**Hand-over after the visit: waterproof steering servo**

The customer is a consumer brand that sells radio-controlled cars and has them made under contract. Its cars steer through puddles and mud, and drowned or stripped servos are its largest cause of returns. It wants a waterproof metal-gear servo of standard size under its own label, 50,000 a year.

**Ratings at 6 V**
- 0.88 N·m (9 kg·cm) at stall and 300°/s unloaded. Normal work is 3 kg at 10 mm, or 0.29 N·m, through runs of 20 minutes, with short stalls against kerbs.
- At stall the steering link can pull sideways on the output with 88 N.
- Travel is 90° each way, and a failed signal mustn't drive it much further.
- Free play at the output: half a degree, if we can.
- IP67.

**What it must fit**
- A chassis opening of 41 × 20.5 mm. The servo is tilted in with the lead's end first, so the lead's outlet may stand out 5 mm at most.
- Four mounting screws on 48 × 10 mm, in holes 4.5 mm across. The output stands 10 mm from their middle, toward the lead.
- At most 60 mm long, 50 mm high over everything and 75 g.
- Existing horns: 25-tooth spline, 5.9 mm across and 4 mm long, with an M3 × 6 screw.
- The receiver gives 4.8 to 6 V and a pulse of 500 to 2,500 µs every 20 ms. The lead is 250 mm long, with the usual three-way plug of 2.54 mm pitch.

**Price**
The brand will pay us $12 each, packed. That won't carry long machining on any large part.

**Who makes it**
Our contract shop makes small geared drives. It can't grind holes under 4 mm, and the closest it holds the place of a moulded feature is a zone 0.09 mm across. Assembly is by hand at a bench, so everything should go in along straight lines.

**Design reasoning**

## What the steering link asks

A pull of 88 N is the stall torque on a 10 mm arm, so side load and full torque arrive together. That is the load case for shaft, bearings and last gears. Normal work is a third of it and decides heat.

The chassis opening leaves a body of 40 × 20 mm. With 1.25 mm walls the room inside is 37.5 × 17.5 mm. A 17 mm motor just stands in it. A brushed motor, 17 mm long, gives 5 mN·m at stall and 13,200 rpm at 6 V. At about 0.68 efficiency over four meshes the gearing must be 0.88 / (0.005 × 0.68) = 259:1, which gives 13,200 / 259 = 51 rpm, or 306°/s.

## Fitting 259:1 into 17.5 mm

| Choice | Taken | Alternative, and why it loses |
|---|---|---|
| Stages | four | Three need 6.4:1 each. With a 9-tooth pinion the last wheel has 57 teeth, 22.8 mm at module 0.4: wider than the body. |
| Gear axes | two pins, used in turn | Centres in one line add up to 9 + 9 + 9 + 11 = 38 mm before any wheel radius. |
| Output support | two ball bearings | Plain bushes with friction of 0.12 lose up to (120 + 145) N × 0.12 × 3 mm = 0.095 N·m, 11% of stall torque. |
| Angle sensor | on the output axis | Geared off the train, it would add its own backlash to the centring. |
| Middle case | aluminium extrusion | Zinc of the same shape weighs 27 g against 11 g and uses up the mass limit. Milling from solid turns three quarters of the block into chips, which the price won't carry. |
| Motor | brushed | Brushless needs a three-phase driver and costs more. |

The tooth counts are 9:51, 11:49, 10:35 and 14:41. The first two stages are module 0.3, the last two 0.4. The motor stands at x = -10, the centre pin at -1 and the output at 10, from the middle of the case.

The outer pin falls exactly over the motor shaft. A tower on the gear deck bridges the motor pinion and carries this pin, and gear 2 is hollow so that it can turn round the tower.

## Metal where the teeth need it

At stall, gear 3 carries 0.88 / (2.93 × 0.91) = 0.33 N·m. Its wheel takes 50 N along the line of action on a 2.2 mm face. The contact stress is 0.418 √(50 × 206,000 / (2.2 × 0.53)) = 1,240 MPa, so this mesh and the last are hardened steel. With a form factor of 0.3, the roots of the last teeth see 107 / (3.7 × 0.4 × 0.3) = 240 MPa at stall, where hardened steel bears over 1,000 MPa; kerb shocks still need a test.

Wheel 2 takes 15 N on 1.5 mm. In brass that is about 720 MPa at stall and 410 MPa in normal work. Brass is drawn here and in wheel 1 for cheap cutting, but it starts to yield under such a contact at about 1.8 × 310 = 560 MPa. Wheel 2 must therefore become hardened steel, like wheel 3, before release. Wear of wheel 2 under repeated stalls must be tested.

Pinions 1 to 3 run greased on hardened 2 mm pins. Their bores are too small to grind, so they are reamed to 2.03 mm before hardening.

## A side load next to a seal

The bearings are 6 × 10 × 3 mm, with centres 8.5 mm apart. The last mesh pushes with 0.88 / 0.0082 / cos 20° = 114 N. The worst directions give:

- upper: (88 × 14.45 + 114 × 2.25) / 8.5 = 180 N
- lower: (88 × 5.95 + 114 × 6.25) / 8.5 = 145 N

The static rating is 218 N. The lower bearing sits in a hub under the output gear, on a hollow post of the deck. Even without its collar and ribs, the post's foot sees 145 × 3.2 / 19.2 = 24 MPa, of the 100 MPa or so that damp PA6-GF30 bears.

The potentiometer hangs under the deck. Its shaft rises through the post into an acetal insert in the output gear, where crush ribs grip the flats without play.

A lug on the output gear meets stops in the cover at 93°. At stall it presses with 0.88 / 0.0063 = 140 N.

## Plastic round the gears, aluminium round the motor

At a third of stall torque the motor draws about 0.5 A and makes 0.5² × 4 Ω = 1 W in its winding. It stands in a round aluminium cradle with 0.15 mm of air round it, which costs about 0.00015 / (0.026 × 0.0009) = 6 K per watt. A lasting stall makes 9 W, so the controller's firmware must cut it.

| Piece | Material | Process, and what it asks |
|---|---|---|
| Gear cover, gear deck, bottom plate | PA6-GF30 | moulded in two-plate tools: draft, no undercuts |
| Middle case | aluminium 6063-T6 | extruded, sawn, ends milled, anodised: one section throughout |
| Output gear | stainless 420 | metal injection moulded, tapped, hardened, ground on the bearing seats |
| Motor pinion, wheels 1 and 2 | brass C360; wheel 2 to become hardened steel | turned, hobbed |
| Wheel 3, pinions 1 to 3 | 42CrMo4 | turned, hobbed, hardened, seats ground, phosphated |
| Drive insert | acetal | moulded |
| Seam rings, grommet | silicone, NBR | moulded |
| Board | FR4 | etched, reflowed, varnished |
| Label | PET | die-cut |

Motor, potentiometer, bearings, pins, screws, O-rings and the lead with its plug are bought.

The deck and cover hold the gear centres between them. The cover's four corner posts enter rims on the deck with 0.04 mm interference, which keeps the two in line. Eight crush pips under the deck press it up against those posts as the case screws close.

A machined metal deck would hold closer centres and allow less backlash, but the price rules it out.

## Four ways in for water

- **Seams:** a soft 0.8 mm ring in a groove 0.62 mm deep, squeezed by 22%.
- **Shaft:** a 1.2 mm O-ring in a 1.03 mm gap, squeezed by 14% and shut in by the upper bearing. The horn screw's hole is blind.
- **Screws:** they lie inside the seam rings, so each has a ring under its head, squeezed by 25%.
- **Lead:** a rubber grommet, which the bottom plate traps in a notch of the case.

## The bay and its wires

The board lies on the bottom plate's lip, parts downward, soldered to the motor's tags. The potentiometer's three wires have one service loop, so they can be soldered with the board outside.

## Order at the bench

1. Press the motor pinion onto the motor, the other pinions into their wheels, the insert and then a bearing into the output gear, and the other bearing into the cover. The shaft ring goes in before the upper bearing.
2. Screw the potentiometer to the deck, slide gear 1 in sideways under the tower, press in both pins and screw on the motor.
3. Lower the deck into the case and lay the upper seam ring.
4. Add gear 2, the output gear at mid travel, gear 3 and the cover.
5. Solder lead and potentiometer, insert board and grommet from below, and solder the motor's tags.
6. Fit the lower ring and plate, drive four M2 × 30 screws from below, each with its O-ring on, and stick on the label.

Taking out those four screws opens both ends. The board must be unsoldered from motor and potentiometer before the deck comes out. Every piece goes in along a straight line; only the wire loop is folded in.

## Against the brief

| Target | Verdict |
|---|---|
| 0.88 N·m, 300°/s | 0.88 and 306 by calculation, with next to no margin, and without the shaft ring's drag or the voltage lost in lead and bridge: these must be worked in and a stronger motor chosen; to be tested |
| 0.29 N·m for 20 minutes | 1 W of winding heat; temperature to be tested |
| 88 N sideways | bearings met within the 90° travel: 180 N against 218 N; their plastic seats to be tested |
| 90° each way | travel met; stops at 93°, to be tested against a hit at full speed |
| Half a degree of play | missed: 0.44° in the teeth, about 1° estimated with pins and bearings |
| IP67 | to be tested |
| Opening and lead outlet | met: 40.1 × 20.1 mm under the tabs; the grommet stands out 4 mm |
| Holes, output place, spline, horn screw | met: 4.5 mm holes on 48 × 10 mm; 10 mm toward the lead; 25 teeth, 5.9 × 4.1 mm; M3 thread 6.5 mm deep |
| 60 mm long, 50 mm high | met: 54 and 45.1 mm |
| 75 g | met by estimate: budget 58 g, piece weights nearer 64 g; to be weighed |
| Supply, pulse, lead and plug | lead and plug met: 250 mm, three-way at 2.54 mm; supply range and signal handling to be tested with the firmware |
| $12 | not costed: needs quotes for 50,000 a year, with wheel 2 in steel and a stronger motor; served by the extruded case, moulded deck and cover, one-piece output gear, brass wheel 1 and brushed motor |

The moulded gear centres are the weak spot. One pin seat at the edge of its 0.09 mm zone takes 2 × 0.045 × tan 20° = 0.033 mm of a 0.04 mm backlash, and two that stray toward each other could bind. The tools' cores for the pin seats are therefore replaceable, so that the seats can be shifted after the first shots. Before anything is pressed in, a gauge sorts out any deck or cover in which a pin seat still stands more than 0.045 mm too close to the next gear axis.

The missed half degree is a question for the brand: will about 1° of play do, or will it pay more for a machined deck, seats as close in the cover and closer bores on the pins, whose gain we would first have to work out? The model that follows still has the moulded deck and all its backlash, the brass wheel 2 and the motor without margin. Its release for tooling waits for that answer, for wheel 2 in steel and for a stronger motor.

design.py (build123d, millimetres) builds the pieces and their assembly, and ends with product, the parts list, where each made piece names the folder of its shop programs. Its other words: bodies: what moves as one, the first standing still; joins: how the copies of a body hold; joints: a tree, each at 0 in the pose drawn; stops: copies that meet at the end of a range; couples: gears, screws, belts and cables; cables: drawn only; order: each copy with the way it comes from, and how far; show: about six seconds of the product at work; yearly: how many are made in a year; spec: the ratings, loads, sizes and flows of such a product; drives: what moves each axis; tools: tool points with their payload; tolerances: datums, sizes and fits that matter, by piece. Part 1 of 2:

FILE: design.py
"""Waterproof metal-gear servo, standard size, 9 kg cm at 6 V."""
from math import acos, cos, pi, radians, sin, tan
from typing import NamedTuple

from build123d import *


# Case
CASE_L, CASE_W, CASE_H, CASE_R = 40, 20, 21.5, 1
WALL = 1.25
ROOM_L, ROOM_W = CASE_L - 2 * WALL, CASE_W - 2 * WALL
SLIP = 0.1  # a side, at the spigots of deck and plate
DRAFT, FINE_DRAFT = 1.2, 0.6  # outside and inside the mouldings
EDGE_R, BLEND_R, LEAD_IN = 0.2, 0.1, 0.3
ROOT_R = 0.35  # inside corners of the mouldings

# Axes
OUTPUT_X = 10
TRAVEL, OVERTRAVEL = 90, 3  # each way: by pulse, and on to the stop


def polar(r, angle):
    return r * cos(radians(angle)), r * sin(radians(angle))


class Teeth(NamedTuple):
    module: float
    count: int
    shift: float
    backlash: float = 0.015  # comes off each tooth

    @property
    def pitch_d(self):
        return self.module * self.count

    @property
    def tip_d(self):
        return self.module * (self.count + 2 + 2 * self.shift)

    @property
    def root_d(self):
        return self.tip_d - 4.5 * self.module


# Gear train, 259:1. The fast stages have the most backlash, which the output hardly sees.
MOTOR_PINION, WHEEL_1 = Teeth(0.3, 9, 0.45), Teeth(0.3, 51, -0.45, 0.045)
PINION_1, WHEEL_2 = Teeth(0.3, 11, 0.45), Teeth(0.3, 49, -0.45, 0.035)
PINION_2, WHEEL_3 = Teeth(0.4, 10, 0.4), Teeth(0.4, 35, -0.4, 0.025)
PINION_3, OUTPUT_WHEEL = Teeth(0.4, 14, 0.4), Teeth(0.4, 41, -0.4, 0.025)
PRESSURE_ANGLE = 20
CENTRE_X = OUTPUT_X - (PINION_3.pitch_d + OUTPUT_WHEEL.pitch_d) / 2
OUTER_X = CENTRE_X - (PINION_2.pitch_d + WHEEL_3.pitch_d) / 2
MOTOR_X = CENTRE_X - (MOTOR_PINION.pitch_d + WHEEL_1.pitch_d) / 2
FACE_1, FACE_2, FACE_3, FACE_4 = 1, 1.5, 2.2, 4  # widths of the wheels
END_PLAY, TOP_PLAY, OUTPUT_PLAY = 0.05, 0.15, 0.1  # under each gear, over the top ones, and under the upper bearing
GEAR_GAP, CASE_GAP = 0.4, 0.3  # from a wheel to the next one over it, and to deck and cover
PRESS, BEARING_PRESS, PLASTIC_PRESS = 0.02, 0.006, 0.04  # interference of pins and pinions, of a bearing in steel, and of bearing and insert in plastic
BEARING_SLIP = 0.01  # play of the inner rings
BREAK = 0.1  # edges of the gear blanks
PIN_D, CENTRE_PIN_L, OUTER_PIN_L, PIN_PLAY = 2, 15.8, 9.8, 0.3  # ISO 3096 needle rollers, never over length; pressed into the deck, with end play in the cover's seats
GEAR_BORE = PIN_D + 0.03  # as reamed; the phosphate and the pressed-on wheel close it to a greased running fit on the pin
GEAR_BORE_BAND, SEAT_ZONE = 0.02, 0.09  # tolerances: over the bore once hardened, and across the place of each pin seat
SEAT_1, SEAT_2, SEAT_3 = 3.5, 4, 6  # bores of the wheels, which grip the pinions' tooth stubs
HUB_2_D, HOLLOW_2_D = 10, 7
MOTOR_PINION_D, MOTOR_PINION_L = 3.5, 2  # topped, so that its teeth keep a land

# Levels of the train, above the upper seam. The seats in deck and cover are moulded to size, and a tight register keeps the two in line.
WHEEL_1_Z = CASE_GAP
WHEEL_2_Z = WHEEL_1_Z + FACE_1 + GEAR_GAP
PINION_3_Z = WHEEL_2_Z + FACE_2 + GEAR_GAP
LOWER_BEARING_Z = WHEEL_2_Z
OUTPUT_Z = 3.3
WHEEL_3_Z = OUTPUT_Z + FACE_4 + GEAR_GAP
HUB_2_TOP = WHEEL_3_Z - GEAR_GAP
UPPER_BEARING_Z = WHEEL_3_Z + FACE_3 + CASE_GAP
TRAIN_TOP = UPPER_BEARING_Z - END_PLAY
PIN_BOSS_Z = TRAIN_TOP + TOP_PLAY

# Output
SPLINE_D, SPLINE_ROOT_D, SPLINE_COUNT, SPLINE_LAND = 5.9, 5.3, 25, 0.12  # standard 25T servo spline
SPLINE_L, SPLINE_CHAMFER = 4.1, 0.4
SPLINE_TOP = 19.7  # above the upper seam
HORN_THREAD, HORN_PITCH, HORN_THREAD_L, HORN_HOLE_L = 3, 0.5, 6.5, 8  # for the standard M3 x 6 horn screw
SPLINE_RUN_OUT = 0.6  # the grooves rise to the journal and lead the shaft ring onto it
COLLAR_D, OUTPUT_HUB_D, SHAFT_CORD = 7, 12.4, 1.2
BEARING = (6, 10, 3)  # MR106ZZ: bore, outside, width. Rated 218 N static; stall with 88 N on the spline puts 145 N on the lower and 180 N on the upper
RELIEF_D, RELIEF_H = 8.6, 0.1  # clears a bearing's inner ring and shield
STOP_R, STOP_W, STOP_ROOT_R = 7.2, 2.4, 0.5  # stop lug on the output wheel
STOP_TOP = UPPER_BEARING_Z - CASE_GAP

# Drive insert: four crush ribs grip the potentiometer's flats, and leave the shaft free along the slot
SOCKET_D, SOCKET_FLATS, INSERT_L = 5.2, 4, 2.7
SLOT_L, SLOT_W, SLOT_MOUTH, SLOT_LEAD_IN = 3.2, 2.2, 2.7, 0.6
GRIP_R, GRIP_PITCH, GRIP_NIP = 0.35, 1.5, 0.045  # the ribs, and their interference a side
INSERT_Z = LOWER_BEARING_Z + BEARING[2] + RELIEF_H

# Screws and seals
SCREW_D, SCREW_L, SCREW_PITCH, SCREW_PLAIN = 2, 30, 0.4, 18  # seated with 0.04 N m over the thread-forming torque, for 100 N each
HEAD_D, HEAD_H, HEAD_FLANGE_D, HEAD_FLANGE_T = 3.5, 1.9, 4.4, 0.4
SCREW_HOLE, SCREW_PILOT, PILOT_DEPTH = 2.2, 1.7, 10.7
SCREW_X, SCREW_Y = 17.6, 7.6
ROOM_R = ROOM_L / 2 - SCREW_X
SCREW_PLACES = [(sx * SCREW_X, sy * SCREW_Y) for sx, sy in ((-1, -1), (1, 1), (1, -1), (-1, 1))]
CORNER_POST_R, CORNER_BOSS_R, CORNER_NOTCH_R, CORNER_R = 2, 2.1, 1.25, 0.4  # round each screw: in the cover, in the case, in deck and plate
SCREW_CORD, SCREW_GLAND_D, SCREW_GLAND_H = 0.6, 3.5, 0.45  # face seals, squeezed by 25% under the heads
SEAM_CORD, GLAND_W, GLAND_H = 0.8, 0.85, 0.62  # seam rings, squeezed by 22%

# Bottom plate
PLATE_T = 2
PLATE_FLOOR, PLATE_CORNER, LIP_W, LIP_H = 1.2, 3.3, 0.9, 0.8

# Middle case
CRADLE_D, CRADLE_WALL, PORT_D, PORT_SLIT = 17.3, 1.25, 2.4, 1.4
DECK_POCKET, BOARD_POCKET, SEAT_STOCK = 2.65, 2, 0.05
NOTCH_W, NOTCH_H = 6.6, 4.4  # for the grommet

# Gear cover, heights above the upper seam
SHOULDER_Z, PLATEAU_Z, STEP_Z, FRAME_Z, BOSS_Z = 12, 14, 13.7, 14.3, 15.1
END_STEP, END_DRAFT = 0.3, 2.5  # from the tabs up, the end walls stand proud of the skirt
TAB_Z, TAB_T, TAB_SPAN, TAB_W, TAB_R = 2.4, 2.5, 54, 18, 1.5
MOUNT_L, MOUNT_W, MOUNT_D, MOUNT_SLOT = 48, 10, 4.5, 3  # standard servo mounting pattern
TAB_RIB_X, TAB_RIB_W, TAB_RIB_H, TAB_RIB_L, SLOT_EDGE_R = 20, 1, 1.6, 6.8, 0.4
PLATEAU_X, PLATEAU_W, PLATEAU_R, PLATEAU_CORNER, STEP_R = -13.7, 17.7, 9.5, 1, 6.2
FRAME_L, LABEL_X, LABEL_L, LABEL_W, LABEL_T = 12.2, -7.5, 10.5, 15.4, 0.15
LABEL_R, LABEL_RECESS, LABEL_MARGIN = 0.25, 0.2, 0.1
BOSS_D, BOSS_FACE_D, BOSS_FACE_H, SHAFT_HOLE = 13, 10.8, 0.1, 6.3
PIN_MARK_D = 4.4  # round tongue of the label frame, over the centre pin
DIMPLE_AT, DIMPLE_D, DIMPLE_H, PIP_D = (2, 5), 2.3, 0.4, 0.9
ROOF, ROOM_CORNER_R = 1.3, 0.5
CEILING_Z, ROOF_Z = SHOULDER_Z - ROOF, PLATEAU_Z - ROOF
BEARING_BOSS_D, PIN_BOSS_D, RIB_T = 12.4, 4.6, 0.9
BEARING_SEAT_D, BEARING_SEAT_TOP = BEARING[1] - PLASTIC_PRESS, UPPER_BEARING_Z + BEARING[2]
SHAFT_GLAND_D, SHAFT_GLAND_TOP, GLAND_LEAD_IN = 8.05, 14.55, 0.15  # the greased shaft ring is squeezed by 14% and shut in by the bearing
LUG_R, LUG_T, LUG_TO = 5.35, 2, 150  # end stops: an arc of wall on each side
LUG_WEBS = ((0, 1.6), (2.7, 1.2))  # tie each stop to the side wall: distance behind its face, thickness
LUG_Z = OUTPUT_Z + FACE_4 + CASE_GAP

# Gear deck, heights from its floor, which is level with the upper seam
DECK_T, RIM_H, RIM_T, RIM_R = 2.5, 2.4, 0.9, 0.7
REGISTER_NIP = 0.04  # interference of the rims on each corner post of the cover
CRUSH_D, CRUSH_TIP_D, CRUSH_R, CRUSH_NIP = 0.7, 0.2, 1.85, 0.08  # pips under the deck's corners, which the case screws flatten by the nip
TOWER_D, TOWER_H, TOWER_ROOM_D, TOWER_ROOM_H = 6.2, 4, 3.8, 1.8  # bridges the motor pinion
TOWER_BOSS_D, TOWER_TOP = 4.6, 5.2
TOWER_WINDOW_X = CENTRE_X - WHEEL_1.tip_d / 2 - CASE_GAP
CENTRE_PIN_Z, OUTER_PIN_Z = -DECK_T, 2.7  # the centre pin goes right through the deck
DECK_SEATS = ((CENTRE_X, 0, CENTRE_PIN_Z), (OUTER_X, TOWER_TOP, OUTER_PIN_Z))  # of the pins: x, mouth, floor
COVER_SEATS = ((CENTRE_X, PIN_BOSS_Z, CENTRE_PIN_Z + CENTRE_PIN_L + PIN_PLAY), (OUTER_X, PIN_BOSS_Z, OUTER_PIN_Z + OUTER_PIN_L + PIN_PLAY))
POST_D, POST_TOP, POST_BORE = BEARING[0] - BEARING_SLIP, LOWER_BEARING_Z + BEARING[2] - BREAK, 3.15  # carries the lower bearing
POST_COLLAR_D, POST_COLLAR_X = 6.9, -1.5  # the inner ring's shoulder, left off beside the first wheel
POST_RIB_X, POST_RIB_L, POST_RIB_H, POST_RIB_T = 2.55, 4.8, 1.5, 1.2
MOTOR_SCREW_HOLE, MOTOR_SCREW_SINK_D, MOTOR_SCREW_SINK = 1.8, 3.6, 1.4
POT_BOSS_D, POT_PILOT, POT_PILOT_L = 3.6, 1.45, 4.9

# Motor
MOTOR_D, MOTOR_L, MOTOR_CAP_L = 17, 17, 2
MOTOR_BOSS_D, MOTOR_BOSS_H, MOTOR_SHAFT_D, MOTOR_SHAFT_L = 5, 1, 1.5, 4
MOTOR_THREAD, MOTOR_PITCH, MOTOR_THREAD_L, MOTOR_SCREW_Y = 1.6, 0.35, 2.5, 5.6
TAG_W, TAG_T, TAG_L, TAG_Y = 1.5, 0.3, 2, 5.6

# Potentiometer
POT_D, POT_L, POT_EAR_T, POT_GAP = 10.4, 4, 0.8, 0.1
POT_BUSH_D, POT_BUSH_H, POT_SHAFT_D, POT_FLATS, POT_FLAT_L = 4.5, 1, 3, 2, 2.8
POT_SCREW_R, POT_SCREW_ANGLE, POT_SCREW_HOLE = 7.2, 120, 1.9
POT_LUG_X, POT_LUG_PITCH, POT_LUG_L = -3.5, 2.2, 2.5
POT_SCREWS = [polar(POT_SCREW_R, a) for a in (POT_SCREW_ANGLE, POT_SCREW_ANGLE + 180)]
POT_BOSS_H = POT_GAP + POT_L - POT_EAR_T
POT_SHAFT_TOP = INSERT_Z + INSERT_L - CASE_GAP

# Board, lead and grommet
BOARD_L, BOARD_W, BOARD_T, BOARD_CORNER, BOARD_HOLE = 35.2, 17, 0.8, 3.2, 5.6
TAG_HOLE, WIRE_HOLE = 1.7, 0.8
LEAD_PAD_X, POT_PAD_X, PAD_PITCH = 14.6, 11.6, 2
WIRE_D, WIRE_PITCH, POT_WIRE_D, LEAD_H = 1.3, 1.7, 0.8, 2.3  # the lead's middle above the lower seam
LOOP_R, LOOP_X, LOOP_PITCH, POT_BEND_R = 3.6, (5.5, 12), 0.85, 2.8  # service loop of the potentiometer's wires, 39 to 50 long
FLANGE_W, FLANGE_T, FLANGE_H = 8.4, 0.8, 5.6
WAIST_W, WAIST_H, WIRE_BORE = 7.4, 4.9, 1.1  # the grommet as moulded: squeezed by 10% in its notch and 15% on each wire
SLEEVE_L, SLEEVE_W, SLEEVE_H, SLEEVE_TAPER = 3.2, 7, 3.8, 5
BEND_R, COIL_R, COIL_Y, COIL_TURNS, PLUG_Y = 5.5, 11, 31.5, 2.5, 14.5  # the 250 mm lead lies coiled behind the case
PLUG_L, PLUG_W, PLUG_T, PLUG_PITCH, PLUG_MOUTH = 14, 7.9, 2.6, 2.54, 3  # standard three-way servo plug

# Heights above the floor
Z_PLATE = HEAD_H
Z_CASE = Z_PLATE + PLATE_T
Z_SEAM = Z_CASE + CASE_H
Z_DECK = Z_SEAM - DECK_T  # its underside
Z_BOARD = Z_CASE + LIP_H + BOARD_T  # its bare side, which faces up
Z_LEAD = Z_CASE + LEAD_H
Z_POT = Z_DECK - POT_GAP
LEAD_OUT_X = CASE_L / 2 + FLANGE_T + SLEEVE_L
COIL_X = LEAD_OUT_X + BEND_R - COIL_R
PLUG_AT = (COIL_X - COIL_R + BEND_R + PLUG_MOUTH, PLUG_Y, PLUG_T / 2)

UP = (Align.CENTER, Align.CENTER, Align.MIN)
DOWN = (Align.CENTER, Align.CENTER, Align.MAX)
RIGHT = (Align.MIN, Align.CENTER)


def level(z):
    return Plane.XY.offset(z)


def drafted(sketch, z0, z1, angle, end_r=0):
    """A prism of the sketch that stands on z0 and narrows toward z1, up or down; end_r rounds its edges at z1."""
    with BuildPart() as prism:
        extrude(sketch.moved(Location((0, 0, z0))), abs(z1 - z0), dir=(0, 0, z1 - z0))
        sides = [face for face in prism.faces() if abs(face.normal_at().Z) < 0.5]
        draft(sides, level(z0), angle if z1 > z0 else -angle)
        if end_r:
            fillet(prism.edges().group_by(Axis.Z)[-1 if z1 > z0 else 0], end_r)
    return prism.part


def turned(*points):
    """Half section of a round piece, as (radius, z) corners."""
    with BuildSketch(Plane.XZ) as section:
        with BuildLine():
            Polyline(*points, close=True)
        make_face()
    return section.sketch


def drill_point(d):
    return d / 2 / tan(radians(59))


def tooth_outline(teeth):
    """Involute teeth with rounded roots; one tooth points along +x."""
    alpha = radians(PRESSURE_ANGLE)
    base, tip, root = teeth.pitch_d / 2 * cos(alpha), teeth.tip_d / 2, teeth.root_d / 2
    foot = max(base, root + 0.25 * teeth.module)
    thickness = teeth.module * (pi / 2 + 2 * teeth.shift * tan(alpha)) - teeth.backlash
    radii = [foot + (tip - foot) * k for k in (0, 0.15, 0.5, 1)]
    flank = [(r, thickness / teeth.pitch_d + tan(alpha) - alpha - tan(acos(base / r)) + acos(base / r)) for r in radii]
    step = 2 * pi / teeth.count

    def at(r, a):
        return r * cos(a), r * sin(a)

    with BuildSketch() as outline:
        with BuildLine():
            for k in range(teeth.count):
                rising = [at(r, k * step - half) for r, half in flank]
                falling = [at(r, k * step + half) for r, half in flank]
                Spline(*rising)
                ThreePointArc(rising[-1], at(tip, k * step), falling[-1])
                Spline(*falling)
                ThreePointArc(falling[0], at(root, (k + 0.5) * step), at(foot, (k + 1) * step - flank[0][1]))
        make_face()
    return outline.sketch


def tooth_gaps(teeth, z0, z1):
    """The gaps between the teeth, from z0 to z1."""
    with BuildPart() as gaps:
        with BuildSketch(level(z0)):
            Circle(teeth.tip_d / 2 + 0.2)
            add(tooth_outline(teeth), mode=Mode.SUBTRACT)
        extrude(amount=z1 - z0)
    return gaps.part


def notched_room(inset, notch_r, corner_r):
    """The inside of the case, less a rounded notch at each case screw."""
    with BuildSketch() as outline:
        Rectangle(ROOM_L - 2 * inset, ROOM_W - 2 * inset)
        with Locations(*[(x + (5 if x > 0 else -5), y + (5 if y > 0 else -5)) for x, y in SCREW_PLACES]):
            RectangleRounded(10 + 2 * notch_r, 10 + 2 * notch_r, notch_r, mode=Mode.SUBTRACT)
        on_walls = [v for v in outline.vertices() if abs(v.X) > ROOM_L / 2 - inset - 0.01 or abs(v.Y) > ROOM_W / 2 - inset - 0.01]
        fillet(on_walls, corner_r)
    return outline.sketch


def plateau_outline(inset):
    """Square at the label end, round about the output."""
    with BuildSketch() as outline:
        with Locations((PLATEAU_X + inset, 0)):
            Rectangle(OUTPUT_X - PLATEAU_X - inset, PLATEAU_W - 2 * inset, align=RIGHT)
        with Locations((OUTPUT_X, 0)):
            Circle(PLATEAU_R - inset)
        fillet([v for v in outline.vertices() if v.X < OUTPUT_X and abs(v.Y) > 1], PLATEAU_CORNER)
    return outline.sketch


def disc(x, d):
    with BuildSketch() as outline:
        with Locations((x, 0)):
            Circle(d / 2)
    return outline.sketch


def tab_outline():
    with BuildSketch() as tabs:
        RectangleRounded(TAB_SPAN, TAB_W, TAB_R)
        with GridLocations(MOUNT_L, MOUNT_W, 2, 2):
            Circle(MOUNT_D / 2, mode=Mode.SUBTRACT)
        with GridLocations(TAB_SPAN, MOUNT_W, 2, 2):
            Rectangle(TAB_SPAN - MOUNT_L, MOUNT_SLOT, mode=Mode.SUBTRACT)
        fillet([v for v in tabs.vertices() if abs(abs(abs(v.Y) - MOUNT_W / 2) - MOUNT_SLOT / 2) < 0.01], SLOT_EDGE_R)
    return tabs.sketch


def root_edges(part, z, within):
    """Edges at height z where a boss meets the face that it stands on; within: the most that they lie from the middle, along and across."""
    boxes = [(edge, edge.bounding_box()) for edge in part.edges().filter_by_position(Axis.Z, z - 0.001, z + 0.001)]
    return [edge for edge, box in boxes if box.size.Z < 0.001 and max(-box.min.X, box.max.X) < within[0] and max(-box.min.Y, box.max.Y) < within[1]]


def end_stop(side):
    """Meets the output gear's lug with a flat face; trimmed clear of the third wheel."""
    face = STOP_W / 2 - (ROOF_Z - OUTPUT_Z - FACE_4) * tan(radians(FINE_DRAFT))
    at_stop = Location((OUTPUT_X, 0), side * (TRAVEL + OVERTRAVEL))
    behind = (Align.MIN, Align.MIN if side > 0 else Align.MAX)
    with BuildSketch() as stop:
        with Locations(at_stop):
            Circle(LUG_R + LUG_T)
            with Locations((0, side * face)):
                Rectangle(CASE_W / 2, CASE_W / 2, align=behind, mode=Mode.INTERSECT)
            for back, thickness in LUG_WEBS:
                with Locations((0, side * (face + back))):
                    Rectangle(CASE_W / 2, thickness, align=behind)
            Circle(LUG_R, mode=Mode.SUBTRACT)
        with Locations(Location((OUTPUT_X, 0), side * LUG_TO)):
            Rectangle(CASE_W, CASE_W, align=behind, mode=Mode.SUBTRACT)
        add(disc(CENTRE_X, WHEEL_3.tip_d + 2 * CASE_GAP), mode=Mode.SUBTRACT)
        fillet(stop.vertices().sort_by(Axis.X)[-1], ROOT_R)
    return drafted(stop.sketch, ROOF_Z, LUG_Z, FINE_DRAFT)


def make_gear_cover():
    flare = 2 * TAB_Z * tan(radians(DRAFT))
    tab_top = TAB_Z + TAB_T
    with BuildPart() as cover:
        # Body and skirt, drafted both ways from the underside of the tabs
        with Locations((0, 0, TAB_Z)):
            Box(CASE_L + flare + 2 * END_STEP, CASE_W + flare, SHOULDER_Z - TAB_Z, align=UP)
        draft(cover.faces().filter_by(Axis.X), level(TAB_Z), END_DRAFT)
        draft(cover.faces().filter_by(Axis.Y), level(TAB_Z), DRAFT)
        fillet(cover.edges().group_by(Axis.Z)[1], CASE_R)
        fillet(cover.edges().group_by(Axis.Z)[-1], EDGE_R)
        with BuildSketch(mode=Mode.PRIVATE) as waist:
            RectangleRounded(CASE_L + flare, CASE_W + flare, CASE_R)
        add(drafted(waist.sketch, TAB_Z, 0, DRAFT))

        # Mounting tabs with slotted holes, blended into the end walls, and a rib each
        add(drafted(tab_outline(), TAB_Z, tab_top, DRAFT))
        fillet(root_edges(cover, tab_top, (CASE_L / 2 + 2 * END_STEP, CASE_W)), EDGE_R)
        with BuildSketch(Plane.XZ):
            Polygon((TAB_RIB_X, tab_top), (TAB_RIB_X + TAB_RIB_L, tab_top), (TAB_RIB_X, tab_top + TAB_RIB_H), align=None)
            mirror(about=Plane.YZ)
        extrude(amount=TAB_RIB_W / 2, both=True)

        # Curved step over the outer pin, plateau, label frame and shaft boss
        add(drafted(disc(OUTER_X, 2 * STEP_R), SHOULDER_Z, STEP_Z, DRAFT))
        fillet(cover.edges().group_by(Axis.Z)[-1], EDGE_R)
        add(drafted(plateau_outline(0), SHOULDER_Z, PLATEAU_Z, DRAFT))
        fillet(cover.edges().group_by(Axis.Z)[-1], EDGE_R)
        with BuildPart(mode=Mode.PRIVATE) as frame:
            add(drafted(plateau_outline(0), SHOULDER_Z, FRAME_Z, DRAFT))
            fillet(frame.edges().group_by(Axis.Z)[-1], EDGE_R)
            split(bisect_by=Plane.YZ.offset(PLATEAU_X + FRAME_L), keep=Keep.BOTTOM)
        add(frame.part)
        fillet(root_edges(cover, SHOULDER_Z, (OUTPUT_X + PLATEAU_R + BLEND_R, PLATEAU_R + BLEND_R)), BLEND_R)
        with Locations((CENTRE_X, 0, PLATEAU_Z)):
            Cylinder(PIN_MARK_D / 2, FRAME_Z - PLATEAU_Z, align=UP)
        with BuildSketch(level(FRAME_Z)):
            with Locations((LABEL_X, 0)):
                RectangleRounded(LABEL_L + 2 * LABEL_MARGIN, LABEL_W + 2 * LABEL_MARGIN, LABEL_R + LABEL_MARGIN)
        extrude(amount=-LABEL_RECESS, mode=Mode.SUBTRACT)
        add(drafted(disc(OUTPUT_X, BOSS_D), PLATEAU_Z, BOSS_Z - BOSS_FACE_H, DRAFT))
        fillet(cover.edges(Select.LAST).filter_by(GeomType.CIRCLE), EDGE_R)
        with Locations((OUTPUT_X, 0, BOSS_Z)):
            Cone(BOSS_FACE_D / 2 + BOSS_FACE_H, BOSS_FACE_D / 2, BOSS_FACE_H, align=DOWN)

        # Dimple with its pip
        with Locations((*DIMPLE_AT, PLATEAU_Z - DIMPLE_H)):
            Cone(DIMPLE_D / 2 - DIMPLE_H, DIMPLE_D / 2, DIMPLE_H, align=UP, mode=Mode.SUBTRACT)
            Cone(PIP_D / 2, PIP_D / 2 - 0.1, DIMPLE_H - 0.1, align=UP)

        # Gear room, cored up into the plateau and the step, round the four corner posts and the two end stops
        with BuildPart(mode=Mode.PRIVATE) as room:
            add(drafted(notched_room(0, CORNER_POST_R, ROOM_CORNER_R), 0, CEILING_Z, FINE_DRAFT, ROOT_R))
            for outline in (plateau_outline(ROOF), disc(OUTER_X, 2 * (STEP_R - ROOF))):
                add(drafted(outline, CEILING_Z - ROOT_R, ROOF_Z, FINE_DRAFT, ROOT_R))
            for side in (1, -1):
                add(end_stop(side), mode=Mode.SUBTRACT)
        add(room.part, mode=Mode.SUBTRACT)

        # Bearing boss, pin bosses and the ribs that tie them
        add(drafted(disc(OUTPUT_X, BEARING_BOSS_D), ROOF_Z, UPPER_BEARING_Z, FINE_DRAFT))
        for x, mouth, _ in COVER_SEATS:
            add(drafted(disc(x, PIN_BOSS_D), ROOF_Z, mouth, FINE_DRAFT))
        with BuildSketch(mode=Mode.PRIVATE) as ribs:
            with Locations((OUTER_X, 0)):
                Rectangle(OUTPUT_X - OUTER_X, RIB_T, align=RIGHT)
            with Locations((CENTRE_X, 0), (OUTER_X, 0)):
                Rectangle(RIB_T, PLATEAU_W - ROOF)
        add(drafted(ribs.sketch, ROOF_Z, CEILING_Z, FINE_DRAFT))

        # Bearing seat, relief, O-ring gland and shaft hole
        seat_r, seat_top = BEARING_SEAT_D / 2, BEARING_SEAT_TOP
        with Locations((OUTPUT_X, 0)):
            add(revolve(turned((0, UPPER_BEARING_Z), (seat_r + LEAD_IN, UPPER_BEARING_Z), (seat_r, UPPER_BEARING_Z + LEAD_IN), (seat_r, seat_top),
                               (RELIEF_D / 2, seat_top), (RELIEF_D / 2, seat_top + RELIEF_H), (SHAFT_GLAND_D / 2, seat_top + RELIEF_H + GLAND_LEAD_IN),
                               (SHAFT_GLAND_D / 2, SHAFT_GLAND_TOP), (SHAFT_HOLE / 2, SHAFT_GLAND_TOP), (SHAFT_HOLE / 2, BOSS_Z), (0, BOSS_Z)), Axis.Z, mode=Mode.PRIVATE), mode=Mode.SUBTRACT)

        # Pin seats and screw pilots
        for x, mouth, floor in COVER_SEATS:
            with Locations(Location((x, 0, mouth), (180, 0, 0))):
                CounterSinkHole(PIN_D / 2, PIN_D / 2 + LEAD_IN, floor - mouth, 90)
        with Locations(*SCREW_PLACES):
            Cone(SCREW_PILOT / 2 + 0.03, SCREW_PILOT / 2 - 0.06, PILOT_DEPTH, align=UP, mode=Mode.SUBTRACT)
            Cone(SCREW_HOLE / 2, SCREW_PILOT / 2, SCREW_PITCH, align=UP, mode=Mode.SUBTRACT)
    return cover.part


def case_profile():
    """The extruded section: motor cradle, electronics bay and four open screw ports."""
    with BuildSketch() as bay:
        add(notched_room(SEAT_STOCK, CORNER_BOSS_R, CORNER_R))
        with Locations((MOTOR_X, 0)):
            Circle(CRADLE_D / 2 + CRADLE_WALL, mode=Mode.SUBTRACT)
            Rectangle(CASE_L, CASE_W, align=(Align.MAX, Align.CENTER), mode=Mode.SUBTRACT)
        fillet(bay.vertices().group_by(Axis.X)[0], 0.8)
    with BuildSketch() as profile:
        RectangleRounded(CASE_L, CASE_W, CASE_R)
        add(bay.sketch, mode=Mode.SUBTRACT)
        with Locations((MOTOR_X, 0)):
            Circle(CRADLE_D / 2, mode=Mode.SUBTRACT)
        for (x, y), inward in zip(SCREW_PLACES, (45, 225, 135, 315)):
            with Locations(Location((x, y), inward)):
                Circle(PORT_D / 2, mode=Mode.SUBTRACT)
                Rectangle(3, PORT_SLIT, align=RIGHT, mode=Mode.SUBTRACT)
    return profile.sketch


def make_middle_case():
    with BuildPart() as case:
        extrude(case_profile(), CASE_H)
        # Seats for the deck and the board
        for z, depth in ((CASE_H, -DECK_POCKET), (0, BOARD_POCKET)):
            with BuildSketch(level(z)):
                RectangleRounded(ROOM_L, ROOM_W, ROOM_R)
            extrude(amount=depth, mode=Mode.SUBTRACT)
        # Glands of the seam rings
        with BuildSketch(level(0), level(CASE_H - GLAND_H)):
            RectangleRounded(ROOM_L + 2 * GLAND_W, ROOM_W + 2 * GLAND_W, ROOM_R + GLAND_W)
        extrude(amount=GLAND_H, mode=Mode.SUBTRACT)
        # Notch for the grommet
        with Locations((CASE_L / 2, 0, 0)):
            Box(2 * WALL + 1, NOTCH_W, NOTCH_H, align=UP, mode=Mode.SUBTRACT)
    return case.part


def make_bottom_plate():
    with BuildPart() as plate:
        with BuildSketch(mode=Mode.PRIVATE) as outline:
            RectangleRounded(CASE_L, CASE_W, CASE_R)
        add(drafted(outline.sketch, PLATE_T, 0, DRAFT))
        fillet(plate.edges().group_by(Axis.Z)[0], EDGE_R)
        # Locating lip, on which the board rests, and the room for its parts
        add(drafted(notched_room(SLIP, CORNER_NOTCH_R, CORNER_R), PLATE_T, PLATE_T + LIP_H, DRAFT))
        chamfer(plate.edges().group_by(Axis.Z)[-1], EDGE_R)
        with BuildSketch(mode=Mode.PRIVATE) as room:
            Rectangle(ROOM_L - 2 * (SLIP + LIP_W), ROOM_W - 2 * (SLIP + LIP_W))
            chamfer(room.vertices(), PLATE_CORNER)
            fillet(room.vertices(), CASE_R)
        add(drafted(room.sketch, PLATE_T + LIP_H, PLATE_FLOOR, DRAFT, ROOT_R), mode=Mode.SUBTRACT)
        # Screw holes, each with the gland of an O-ring
        with Locations(*[Location((x, y, 0), (180, 0, 0)) for x, y in SCREW_PLACES]):
            CounterBoreHole(SCREW_HOLE / 2, SCREW_GLAND_D / 2, SCREW_GLAND_H)
    return plate.part


def beside(outline, x, side):
    """The part of an outline that lies left (-1) or right (1) of x."""
    with BuildSketch() as part:
        add(outline)
        split(bisect_by=Plane.YZ.offset(x), keep=Keep.TOP if side > 0 else Keep.BOTTOM)
    return part.sketch


def tower_window():
    """Where the first wheel reaches under the tower; it rises out of the motor's seat, so the seat stays whole and the mould needs no slide."""
    return drafted(beside(disc(MOTOR_X, MOTOR_BOSS_D - BREAK), TOWER_WINDOW_X, 1), -DECK_T, TOWER_ROOM_H, FINE_DRAFT)


def make_gear_deck():
    """Carries motor, potentiometer, gear pins and the lower bearing."""
    with BuildPart() as deck:
        add(drafted(notched_room(SLIP, CORNER_NOTCH_R, CORNER_R), 0, -DECK_T, FINE_DRAFT))
        chamfer(deck.edges().group_by(Axis.Z)[0], EDGE_R)

        # Crush pips, which hold the deck up against the cover's corner posts
        with Locations((0, 0, -DECK_T)):
            with GridLocations(2 * (SCREW_X - CRUSH_R), 2 * SCREW_Y, 2, 2):
                Cone(CRUSH_TIP_D / 2, CRUSH_D / 2, DECK_POCKET + CRUSH_NIP - DECK_T, align=DOWN)
            with GridLocations(2 * SCREW_X, 2 * (SCREW_Y - CRUSH_R), 2, 2):
                Cone(CRUSH_TIP_D / 2, CRUSH_D / 2, DECK_POCKET + CRUSH_NIP - DECK_T, align=DOWN)

        # Register: a rim round each end, into which the cover's corner posts go as four taper dowels; the sides stay open for the first wheel
        with BuildPart(mode=Mode.PRIVATE) as rims:
            add(drafted(notched_room(SLIP, CORNER_POST_R - REGISTER_NIP, RIM_R), 0, RIM_H, FINE_DRAFT))
            chamfer(rims.edges().group_by(Axis.Z)[-1], LEAD_IN)
            with BuildSketch(mode=Mode.PRIVATE) as inside:
                Rectangle(ROOM_L - 2 * (SLIP + RIM_T), ROOM_W - 2 * (SLIP + RIM_T))
                with Locations(*SCREW_PLACES):
                    Circle(CORNER_POST_R + RIM_T, mode=Mode.SUBTRACT)
                fillet(inside.vertices(), ROOT_R)
                Rectangle(-2 * TOWER_WINDOW_X, CASE_W)
            add(drafted(inside.sketch, RIM_H, 0, FINE_DRAFT), mode=Mode.SUBTRACT)
        add(rims.part)

        # Tower for the outer pin, over the motor pinion; the motor's boss is a push fit in the seat under it
        add(drafted(beside(disc(OUTER_X, TOWER_D), TOWER_WINDOW_X, -1), 0, TOWER_H, FINE_DRAFT))
        add(drafted(disc(OUTER_X, TOWER_BOSS_D), TOWER_ROOM_H, TOWER_TOP, DRAFT))
        with Locations((MOTOR_X, 0, -DECK_T)):
            Cylinder(MOTOR_BOSS_D / 2, MOTOR_BOSS_H + CASE_GAP, align=UP, mode=Mode.SUBTRACT)
            Cone(MOTOR_BOSS_D / 2 + LEAD_IN, MOTOR_BOSS_D / 2, LEAD_IN, align=UP, mode=Mode.SUBTRACT)
            Cone(TOWER_ROOM_D / 2 + 0.05, TOWER_ROOM_D / 2, DECK_T + TOWER_ROOM_H, align=UP, mode=Mode.SUBTRACT)
        add(tower_window(), mode=Mode.SUBTRACT)

        # Post for the lower bearing, with its collar and three ribs
        with Locations((OUTPUT_X, 0)):
            Cylinder(POST_D / 2, POST_TOP, align=UP)
        foot, top = deck.edges(Select.LAST).filter_by(GeomType.CIRCLE).sort_by(Axis.Z)
        chamfer(top, LEAD_IN)
        fillet(deck.edges().filter_by(GeomType.CIRCLE).sort_by_distance(foot.position_at(0.5))[0], EDGE_R)
        add(drafted(beside(disc(OUTPUT_X, POST_COLLAR_D), OUTPUT_X + POST_COLLAR_X, 1), 0, LOWER_BEARING_Z, FINE_DRAFT))
        for way in ((1, 0, 0), (0, 1, 0), (0, -1, 0)):
            with BuildSketch(Plane((OUTPUT_X, 0, 0), x_dir=way, z_dir=Vector(way).cross(Vector(0, 0, 1)))):
                Polygon((POST_RIB_X, 0), (POST_RIB_X + POST_RIB_L, 0), (POST_RIB_X, POST_RIB_H), align=None)
            extrude(amount=POST_RIB_T / 2, both=True)

        # Seat and screw bosses of the potentiometer, whose bush is a push fit, in line with the post
        with Locations((OUTPUT_X, 0, -DECK_T)):
            Cone(POST_BORE / 2 + 0.09, POST_BORE / 2, DECK_T + POST_TOP, align=UP, mode=Mode.SUBTRACT)
            Cylinder(POT_BUSH_D / 2, POT_BUSH_H + POT_GAP, align=UP, mode=Mode.SUBTRACT)
            Cone(POT_BUSH_D / 2 + LEAD_IN, POT_BUSH_D / 2, LEAD_IN, align=UP, mode=Mode.SUBTRACT)
        with Locations(*[(OUTPUT_X + x, y, -DECK_T - POT_BOSS_H) for x, y in POT_SCREWS]):
            Cone(POT_BOSS_D / 2 - 0.05, POT_BOSS_D / 2, POT_BOSS_H, align=UP)
            Cone(POT_PILOT / 2 + 0.02, POT_PILOT / 2 - 0.03, POT_PILOT_L, align=UP, mode=Mode.SUBTRACT)
            Cone(POT_PILOT / 2 + LEAD_IN, POT_PILOT / 2, LEAD_IN, align=UP, mode=Mode.SUBTRACT)

        # Pin seats and sunk motor screws
        for x, mouth, floor in DECK_SEATS:
            with Locations((x, 0, mouth)):
                CounterSinkHole((PIN_D - PRESS) / 2, PIN_D / 2 + BREAK, mouth - floor, 90)
        with Locations((MOTOR_X, MOTOR_SCREW_Y), (MOTOR_X, -MOTOR_SCREW_Y)):
            CounterBoreHole(MOTOR_SCREW_HOLE / 2, MOTOR_SCREW_SINK_D / 2, MOTOR_SCREW_SINK, DECK_T)
    return deck.part


def make_label():
    with BuildPart() as label:
        with BuildSketch():
            RectangleRounded(LABEL_L, LABEL_W, LABEL_R)
        extrude(amount=LABEL_T)
    return label.part


class Blank(NamedTuple):
    """A gear blank: its bore, and its steps as (diameter, length) from z = 0 up."""
    teeth: Teeth
    bore: float
    steps: tuple

    @property
    def length(self):
        return sum(length for _, length in self.steps)


MOTOR_PINION_BLANK = Blank(MOTOR_PINION, MOTOR_SHAFT_D - PRESS, ((MOTOR_PINION_D, MOTOR_PINION_L),))
PINION_1_BLANK = Blank(PINION_1, GEAR_BORE, ((SEAT_1 + 2 * PRESS, WHEEL_1_Z + FACE_1 - END_PLAY), (PINION_1.tip_d, PINION_3_Z - END_PLAY - WHEEL_1_Z - FACE_1)))
PINION_2_BLANK = Blank(PINION_2, GEAR_BORE, ((SEAT_2 + 2 * PRESS, HUB_2_TOP - TOWER_TOP - END_PLAY), (PINION_2.tip_d, TRAIN_TOP - HUB_2_TOP)))
PINION_3_BLANK = Blank(PINION_3, GEAR_BORE, ((PINION_3.tip_d, WHEEL_3_Z - PINION_3_Z), (SEAT_3 + PRESS, TRAIN_TOP - WHEEL_3_Z)))
WHEEL_1_BLANK = Blank(WHEEL_1, SEAT_1, ((WHEEL_1.tip_d, FACE_1),))
WHEEL_2_BLANK = Blank(WHEEL_2, SEAT_2, ((WHEEL_2.tip_d, FACE_2), (HUB_2_D, HUB_2_TOP - WHEEL_2_Z - FACE_2)))
WHEEL_3_BLANK = Blank(WHEEL_3, SEAT_3, ((WHEEL_3.tip_d, FACE_3),))
HOLLOW_2_H = TOWER_TOP + 0.2 - WHEEL_2_Z  # clears the tower


def spur_gear(blank):
    """A turned blank with its teeth; on a pinion they run on through the seat as stubs."""
    with BuildPart() as gear:
        z = 0
        for d, length in blank.steps:
            with Locations((0, 0, z)):
                Cylinder(d / 2, length, align=UP)
            z += length
        Hole(blank.bore / 2)
        ends = gear.edges().group_by(Axis.Z)
        chamfer(ends[0].filter_by(GeomType.CIRCLE) + ends[-1].filter_by(GeomType.CIRCLE), BREAK)
        add(tooth_gaps(blank.teeth, 0, blank.length), mode=Mode.SUBTRACT)
    return gear.part


def make_motor_pinion():
    return spur_gear(MOTOR_PINION_BLANK)


def make_first_wheel():
    return spur_gear(WHEEL_1_BLANK)


def make_first_pinion():
    return spur_gear(PINION_1_BLANK)


def make_second_wheel():
    with BuildPart() as wheel:
        add(spur_gear(WHEEL_2_BLANK))
        Cylinder(HOLLOW_2_D / 2, HOLLOW_2_H, align=UP, mode=Mode.SUBTRACT)
    return wheel.part


def make_second_pinion():
    return spur_gear(PINION_2_BLANK)


def make_third_wheel():
    return spur_gear(WHEEL_3_BLANK)


def make_third_pinion():
    return spur_gear(PINION_3_BLANK)


# Output gear, from the underside of its wheel
JOURNAL_D, RECESS_D = BEARING[0] - BEARING_SLIP, BEARING[1] - BEARING_PRESS
HUB_Z = LOWER_BEARING_Z - OUTPUT_Z
RECESS_Z = HUB_Z + BEARING[2]
SOCKET_Z = INSERT_Z - OUTPUT_Z
JOURNAL_Z = UPPER_BEARING_Z - OUTPUT_PLAY - OUTPUT_Z
OUTPUT_L = SPLINE_TOP - OUTPUT_Z
SPLINE_Z = OUTPUT_L - SPLINE_L
JOURNAL_TOP = SPLINE_Z - SPLINE_RUN_OUT


def spline_groove(z):
    """One vee groove of the spline, across the shaft at z."""
    mouth = pi * SPLINE_D / SPLINE_COUNT - SPLINE_LAND
    root, rim = SPLINE_ROOT_D / 2, SPLINE_D / 2
    flank = (mouth - SPLINE_LAND) / 2 / (rim - root)
    with BuildSketch(level(z)) as groove:
        Polygon((root, -SPLINE_LAND / 2), (rim + BREAK, -mouth / 2 - BREAK * flank), (rim + BREAK, mouth / 2 + BREAK * flank), (root, SPLINE_LAND / 2), align=None)
    return groove.sketch


def two_flats(d, across):
    with BuildSketch() as outline:
        Circle(d / 2)
        Rectangle(d, across, mode=Mode.INTERSECT)
    return outline.sketch


def make_output_gear():
    tip, spline_r, hub_r = OUTPUT_WHEEL.tip_d / 2, SPLINE_D / 2, OUTPUT_HUB_D / 2
    core_d = HORN_THREAD - HORN_PITCH
    with BuildPart() as gear:
        # Hub with the recess for the lower bearing, wheel, one journal for the upper bearing and the shaft ring, and spline
        revolve(turned((0, SOCKET_Z), (RELIEF_D / 2, SOCKET_Z), (RELIEF_D / 2, RECESS_Z), (RECESS_D / 2, RECESS_Z), (RECESS_D / 2, HUB_Z + LEAD_IN),
                       (RECESS_D / 2 + LEAD_IN, HUB_Z), (hub_r, HUB_Z), (hub_r, 0), (tip, 0), (tip, FACE_4 - EDGE_R), (tip - EDGE_R, FACE_4),
                       (JOURNAL_D / 2, FACE_4), (JOURNAL_D / 2, JOURNAL_TOP), (spline_r, JOURNAL_TOP), (spline_r, OUTPUT_L - SPLINE_CHAMFER),
                       (spline_r - SPLINE_CHAMFER, OUTPUT_L), (0, OUTPUT_L)), Axis.Z)
        # Stop lug, and the collar under the upper bearing
        with BuildSketch(mode=Mode.PRIVATE) as lug:
            Circle(COLLAR_D / 2)
            Rectangle(STOP_R, STOP_W, align=RIGHT)
            fillet([v for v in lug.vertices() if 0 < v.X < STOP_R - BREAK], STOP_ROOT_R)
            fillet(lug.vertices().group_by(Axis.X)[-1], EDGE_R)
        add(drafted(lug.sketch, FACE_4, STOP_TOP - OUTPUT_Z, FINE_DRAFT))
        fillet(root_edges(gear, FACE_4, (STOP_R + BREAK, STOP_R)), CASE_GAP)
        add(drafted(disc(0, COLLAR_D - BREAK), FACE_4, JOURNAL_Z, FINE_DRAFT / 2))
        # Teeth and spline
        add(tooth_gaps(OUTPUT_WHEEL, 0, FACE_4), mode=Mode.SUBTRACT)
        groove = extrude(spline_groove(JOURNAL_TOP), OUTPUT_L - JOURNAL_TOP, mode=Mode.PRIVATE)
        with PolarLocations(0, SPLINE_COUNT):
            add(groove, mode=Mode.SUBTRACT)
        with Locations((0, 0, JOURNAL_TOP)):
            Cone(JOURNAL_D / 2, SPLINE_ROOT_D / 2 - BREAK, SPLINE_RUN_OUT, align=UP)
        # Blind thread for the horn screw
        revolve(turned((0, OUTPUT_L), (HORN_THREAD / 2, OUTPUT_L), (HORN_THREAD / 2, OUTPUT_L - HORN_THREAD_L), (core_d / 2, OUTPUT_L - HORN_THREAD_L),
                       (core_d / 2, OUTPUT_L - HORN_HOLE_L), (0, OUTPUT_L - HORN_HOLE_L - drill_point(core_d))), Axis.Z, mode=Mode.SUBTRACT)
        # Socket for the drive insert
        extrude(two_flats(SOCKET_D, SOCKET_FLATS).moved(Location((0, 0, SOCKET_Z))), INSERT_L, mode=Mode.SUBTRACT)
        chamfer(gear.faces().filter_by(Axis.Z).filter_by_position(Axis.Z, SOCKET_Z - 0.01, SOCKET_Z + 0.01)[0].inner_wires()[0].edges(), LEAD_IN)
    return gear.part


def make_drive_insert():
    """Couples the potentiometer to the output gear without play."""
    grip = POT_FLATS / 2 - GRIP_NIP
    with BuildPart() as insert:
        extrude(two_flats(SOCKET_D + PLASTIC_PRESS, SOCKET_FLATS + PLASTIC_PRESS), INSERT_L)
        chamfer(insert.edges().group_by(Axis.Z)[-1], EDGE_R)
        with BuildSketch():
            add(two_flats(SLOT_L, SLOT_W))
            with GridLocations(GRIP_PITCH, 2 * (grip + GRIP_R), 2, 2):
                Circle(GRIP_R, mode=Mode.SUBTRACT)
        extrude(amount=INSERT_L, mode=Mode.SUBTRACT)
        # Funnel that turns the flats into line
        loft([two_flats(SLOT_L + LEAD_IN, SLOT_MOUTH), two_flats(SLOT_L - BREAK, 2 * grip - BREAK).moved(Location((0, 0, SLOT_LEAD_IN)))], mode=Mode.SUBTRACT)
    return insert.part


def make_grommet():
    """Seals and grips the lead; origin on the case's end face at the lower seam."""
    with BuildPart() as grommet:
        with BuildSketch(Plane.YZ):
            Rectangle(WAIST_W, WAIST_H, align=(Align.CENTER, Align.MIN))
        extrude(amount=-WALL)
        with Locations((GLAND_W - WALL, 0, 0)):
            Box(GLAND_W, FLANGE_W, GLAND_H, align=(Align.MAX, Align.CENTER, Align.MIN), mode=Mode.SUBTRACT)
        for x, bottom in ((0, 0), (-WALL - FLANGE_T, LIP_H + 0.1)):
            with BuildSketch(Plane.YZ.offset(x)):
                with Locations((0, bottom)):
                    RectangleRounded(FLANGE_W, FLANGE_H - bottom, 0.5, align=(Align.CENTER, Align.MIN))
            extrude(amount=FLANGE_T)
        with BuildSketch(Plane.YZ.offset(FLANGE_T)):
            with Locations((0, LEAD_H)):
                RectangleRounded(SLEEVE_W, SLEEVE_H, 1.2)
        extrude(amount=SLEEVE_L, taper=SLEEVE_TAPER)
        with BuildSketch(Plane.YZ):
            with Locations(*[(k * WIRE_PITCH, LEAD_H) for k in (-1, 0, 1)]):
                Circle(WIRE_BORE / 2)
        extrude(amount=FLANGE_T + SLEEVE_L, both=True, mode=Mode.SUBTRACT)
    return grommet.part


def make_seam_ring():
    """Moulded to the shape of its gland, so that it keeps to the corners outside the screws; soft, so that it doesn't bow the plate."""
    length, width = ROOM_L + GLAND_W - SLIP, ROOM_W + GLAND_W - SLIP
    with BuildPart() as ring:
        with BuildSketch(mode=Mode.PRIVATE) as path:
            RectangleRounded(length, width, ROOM_R + (GLAND_W - SLIP) / 2)
        with BuildSketch(Plane.XZ):
            with Locations((length / 2, 0)):
                Circle(SEAM_CORD / 2)
        sweep(path=path.wire())
    return ring.part


TAG_PADS = [(MOTOR_X, -TAG_Y), (MOTOR_X, TAG_Y)]
LEAD_PADS = [(LEAD_PAD_X, k * PAD_PITCH) for k in (-1, 0, 1)]
POT_PADS = [(POT_PAD_X, k * PAD_PITCH) for k in (-1, 0, 1)]


def make_control_board():
    """Parts on +z, which faces the bottom plate."""
    with BuildPart() as board:
        with BuildSketch() as outline:
            Rectangle(BOARD_L, BOARD_W)
            chamfer(outline.vertices(), BOARD_CORNER)
        extrude(amount=BOARD_T)
        with Locations((MOTOR_X, 0)):
            Hole(BOARD_HOLE / 2)
        with Locations(*TAG_PADS):
            Hole(TAG_HOLE / 2)
        with Locations(*LEAD_PADS, *POT_PADS):
            Hole(WIRE_HOLE / 2)
    return board.part


# Bought parts


def make_motor():
    with BuildPart() as motor:
        Cylinder(MOTOR_D / 2, MOTOR_L - MOTOR_CAP_L, align=DOWN)
        fillet(motor.edges().group_by(Axis.Z)[-1], 0.6)
        chamfer(motor.edges().group_by(Axis.Z)[0], EDGE_R)
        Cylinder(MOTOR_D / 2 - LEAD_IN, MOTOR_L, align=DOWN)
        with Locations((0, 0, MOTOR_BOSS_H)):
            Cylinder(MOTOR_BOSS_D / 2, MOTOR_L + 2 * MOTOR_BOSS_H, align=DOWN)
            Hole(MOTOR_SHAFT_D / 2 + 0.02, MOTOR_L)
        with Locations((0, TAG_Y, -MOTOR_L), (0, -TAG_Y, -MOTOR_L)):
            Box(TAG_W, TAG_T, TAG_L, align=DOWN)
        with Locations((0, MOTOR_SCREW_Y), (0, -MOTOR_SCREW_Y)):
            Hole(MOTOR_THREAD / 2, MOTOR_THREAD_L + 0.5)
    return motor.part


def make_motor_shaft():
    with BuildPart() as shaft:
        with Locations((0, 0, MOTOR_SHAFT_L)):
            Cylinder(MOTOR_SHAFT_D / 2, MOTOR_SHAFT_L + MOTOR_L - MOTOR_BOSS_H - END_PLAY, align=DOWN)
        chamfer(shaft.edges().group_by(Axis.Z)[-1], BREAK)
    return shaft.part


def make_potentiometer():
    with BuildPart() as pot:
        Cylinder(POT_D / 2, POT_L, align=DOWN)
        Cylinder(POT_BUSH_D / 2, POT_BUSH_H, align=UP)
        with BuildSketch(level(-POT_L)):
            SlotCenterToCenter(2 * POT_SCREW_R, POT_BOSS_D, rotation=POT_SCREW_ANGLE)
            with Locations(*POT_SCREWS):
                Circle(POT_SCREW_HOLE / 2, mode=Mode.SUBTRACT)
        extrude(amount=POT_EAR_T)
        with Locations((0, 0, POT_BUSH_H)):
            Hole(POT_SHAFT_D / 2 + 0.02, POT_L)
        with Locations(*[(POT_LUG_X, k * POT_LUG_PITCH, -POT_L) for k in (-1, 0, 1)]):
            Box(TAG_T, 1, POT_LUG_L, align=DOWN)
    return pot.part


def make_potentiometer_shaft():
    top = POT_SHAFT_TOP + DECK_T + POT_GAP
    with BuildPart() as shaft:
        with Locations((0, 0, top)):
            Cylinder(POT_SHAFT_D / 2, top + POT_L - POT_BUSH_H - END_PLAY, align=DOWN)
            with GridLocations(0, POT_FLATS + 1, 1, 2):
                Box(POT_SHAFT_D, 1, POT_FLAT_L, align=DOWN, mode=Mode.SUBTRACT)
        chamfer(shaft.edges().group_by(Axis.Z)[-1], LEAD_IN)
    return shaft.part

def bearing_ring(outer):
    bore, outside, width = BEARING
    split = bore + 0.45 * (outside - bore)
    inside_d, outside_d = (split + 0.04, outside) if outer else (bore, split)
    with BuildPart() as ring:
        Cylinder(outside_d / 2, width, align=UP)
        Hole(inside_d / 2)
        chamfer(ring.edges().filter_by(GeomType.CIRCLE).group_by(SortBy.RADIUS)[-1 if outer else 0], 0.15)
    return ring.part


def make_upper_inner_ring():
    return bearing_ring(False)


def make_upper_outer_ring():
    return bearing_ring(True)


def make_lower_inner_ring():
    return bearing_ring(False)


def make_lower_outer_ring():
    return bearing_ring(True)


def dowel(d, length):
    with BuildPart() as pin:
        Cylinder(d / 2, length, align=UP)
        chamfer(pin.edges().filter_by(GeomType.CIRCLE), d / 10)
    return pin.part


def make_centre_pin():
    return dowel(PIN_D, CENTRE_PIN_L)


def make_outer_pin():
    return dowel(PIN_D, OUTER_PIN_L)


def pan_screw(d, length, head_d, head_h):
    with BuildPart() as screw:
        Cylinder(head_d / 2, head_h, align=UP)
        fillet(screw.edges().group_by(Axis.Z)[-1], head_h * 0.45)
        Cylinder(d / 2, length, align=DOWN)
        chamfer(screw.edges().group_by(Axis.Z)[0], d * 0.12)
        with BuildSketch(level(head_h)):
            Rectangle(head_d * 0.55, d * 0.25)
            Rectangle(d * 0.25, head_d * 0.55)
        extrude(amount=-head_h * 0.6, mode=Mode.SUBTRACT)
    return screw.part


def make_case_screw():
    with BuildPart() as screw:
        Cylinder(HEAD_FLANGE_D / 2, HEAD_FLANGE_T, align=UP)
        fillet(screw.edges().group_by(Axis.Z)[-1], EDGE_R)
        add(pan_screw(SCREW_D, SCREW_L, HEAD_D, HEAD_H))
    return screw.part


def make_motor_screw():
    return pan_screw(MOTOR_THREAD, 3, 3.2, 1.3)


def make_potentiometer_screw():
    return pan_screw(1.7, 5, 3.2, 1.4)


def o_ring(bore, cord):
    with BuildPart() as ring:
        Torus((bore + cord) / 2, cord / 2)
    return ring.part


def make_shaft_ring():
    return o_ring(BEARING[0], SHAFT_CORD)


def make_screw_ring():
    return o_ring(SCREW_D, SCREW_CORD)


def make_plug():
    """Wires enter at y = 0; two bevelled edges key it."""
    with BuildPart() as plug:
        with BuildSketch(Plane.XZ) as section:
            Rectangle(PLUG_W, PLUG_T)
            chamfer(section.vertices().group_by(Axis.Y)[-1], 0.6)
        extrude(amount=-PLUG_L)
        for y, size, depth in ((PLUG_L, 0.9, 6), (0, 1.7, -PLUG_MOUTH)):
            with BuildSketch(Plane.XZ.offset(-y)):
                with GridLocations(PLUG_PITCH, 0, 3, 1):
                    Rectangle(size, size)
            extrude(amount=depth, mode=Mode.SUBTRACT)
        with Locations((0, PLUG_L / 2, PLUG_T / 2)):
            with GridLocations(PLUG_PITCH, 0, 3, 1):
                Box(1.4, 2, 0.5, align=DOWN, mode=Mode.SUBTRACT)
    return plug.part


def lead_wire(k):
    """One wire of the lead, k = -1, 0 or 1 across it: from its pad through the grommet and round the coil to the plug."""
    y, drop = k * WIRE_D, (Z_LEAD - PLUG_AT[2]) / COIL_TURNS
    way = [[[LEAD_PAD_X, k * PAD_PITCH, Z_BOARD + WIRE_D / 2], [1, 0, 0]],
           [[CASE_L / 2 - WALL - FLANGE_T, k * WIRE_PITCH, Z_LEAD], [1, 0, 0]],
           [[LEAD_OUT_X, k * WIRE_PITCH, Z_LEAD], [1, 0, 0]],
           [[LEAD_OUT_X + BEND_R - y, BEND_R, Z_LEAD], [0, 1, 0]]]
    for step in range(round(8 * COIL_TURNS) + 1):
        a = radians(45 * step)
        way.append([[COIL_X + (COIL_R - y) * cos(a), COIL_Y + (COIL_R - y) * sin(a), Z_LEAD - drop * step / 8], [-sin(a), cos(a), 0]])
    way += [[[COIL_X - COIL_R + y, PLUG_Y + BEND_R, PLUG_AT[2]], [0, -1, 0]],
            [[COIL_X - COIL_R + BEND_R, PLUG_Y + k * WIRE_PITCH, PLUG_AT[2]], [1, 0, 0]],
            [[PLUG_AT[0] + PLUG_MOUTH, PLUG_Y + k * PLUG_PITCH, PLUG_AT[2]], [1, 0, 0]]]
    return [["case", *point] for point in way]


def pot_wire(k):
    """From a lug of the potentiometer once round the bay to its pad: long enough to be soldered with the board outside the case."""
    lug_x, lug_z = OUTPUT_X + POT_LUG_X, Z_POT - POT_L - POT_LUG_L
    high, low, r = lug_z - POT_BEND_R, Z_BOARD + POT_BEND_R, LOOP_R - k * LOOP_PITCH
    way = [[[lug_x, k * POT_LUG_PITCH, lug_z], [0, 0, -1]],
           [[lug_x + POT_BEND_R, k * (POT_LUG_PITCH + LOOP_PITCH) / 2, high], [1, 0, 0]]]
    turns = [(LOOP_X[1], a) for a in (-90, 0, 90)] + [(LOOP_X[0], a) for a in (90, 180, 270)]
    for step, (x, a) in enumerate(turns):
        dx, dy = polar(r, a)
        way.append([[x + dx, LOOP_R + dy, high + (low - high) * step / (len(turns) - 1)], [*polar(1, a + 90), 0]])
    way += [[[POT_PAD_X - POT_BEND_R, k * (PAD_PITCH + LOOP_PITCH) / 2, low], [1, 0, 0]],
            [[POT_PAD_X, k * PAD_PITCH, Z_BOARD], [0, 0, -1]]]
    return [["case", *point] for point in way]


def on_axis(x, z):
    """A place on one of the axes, z above the upper seam."""
    return Location((x, 0, Z_SEAM + z))


if __name__ == "__main__":
    seam_ring, screw_ring, case_screw = make_seam_ring(), make_screw_ring(), make_case_screw()
    motor_screw, potentiometer_screw = make_motor_screw(), make_potentiometer_screw()
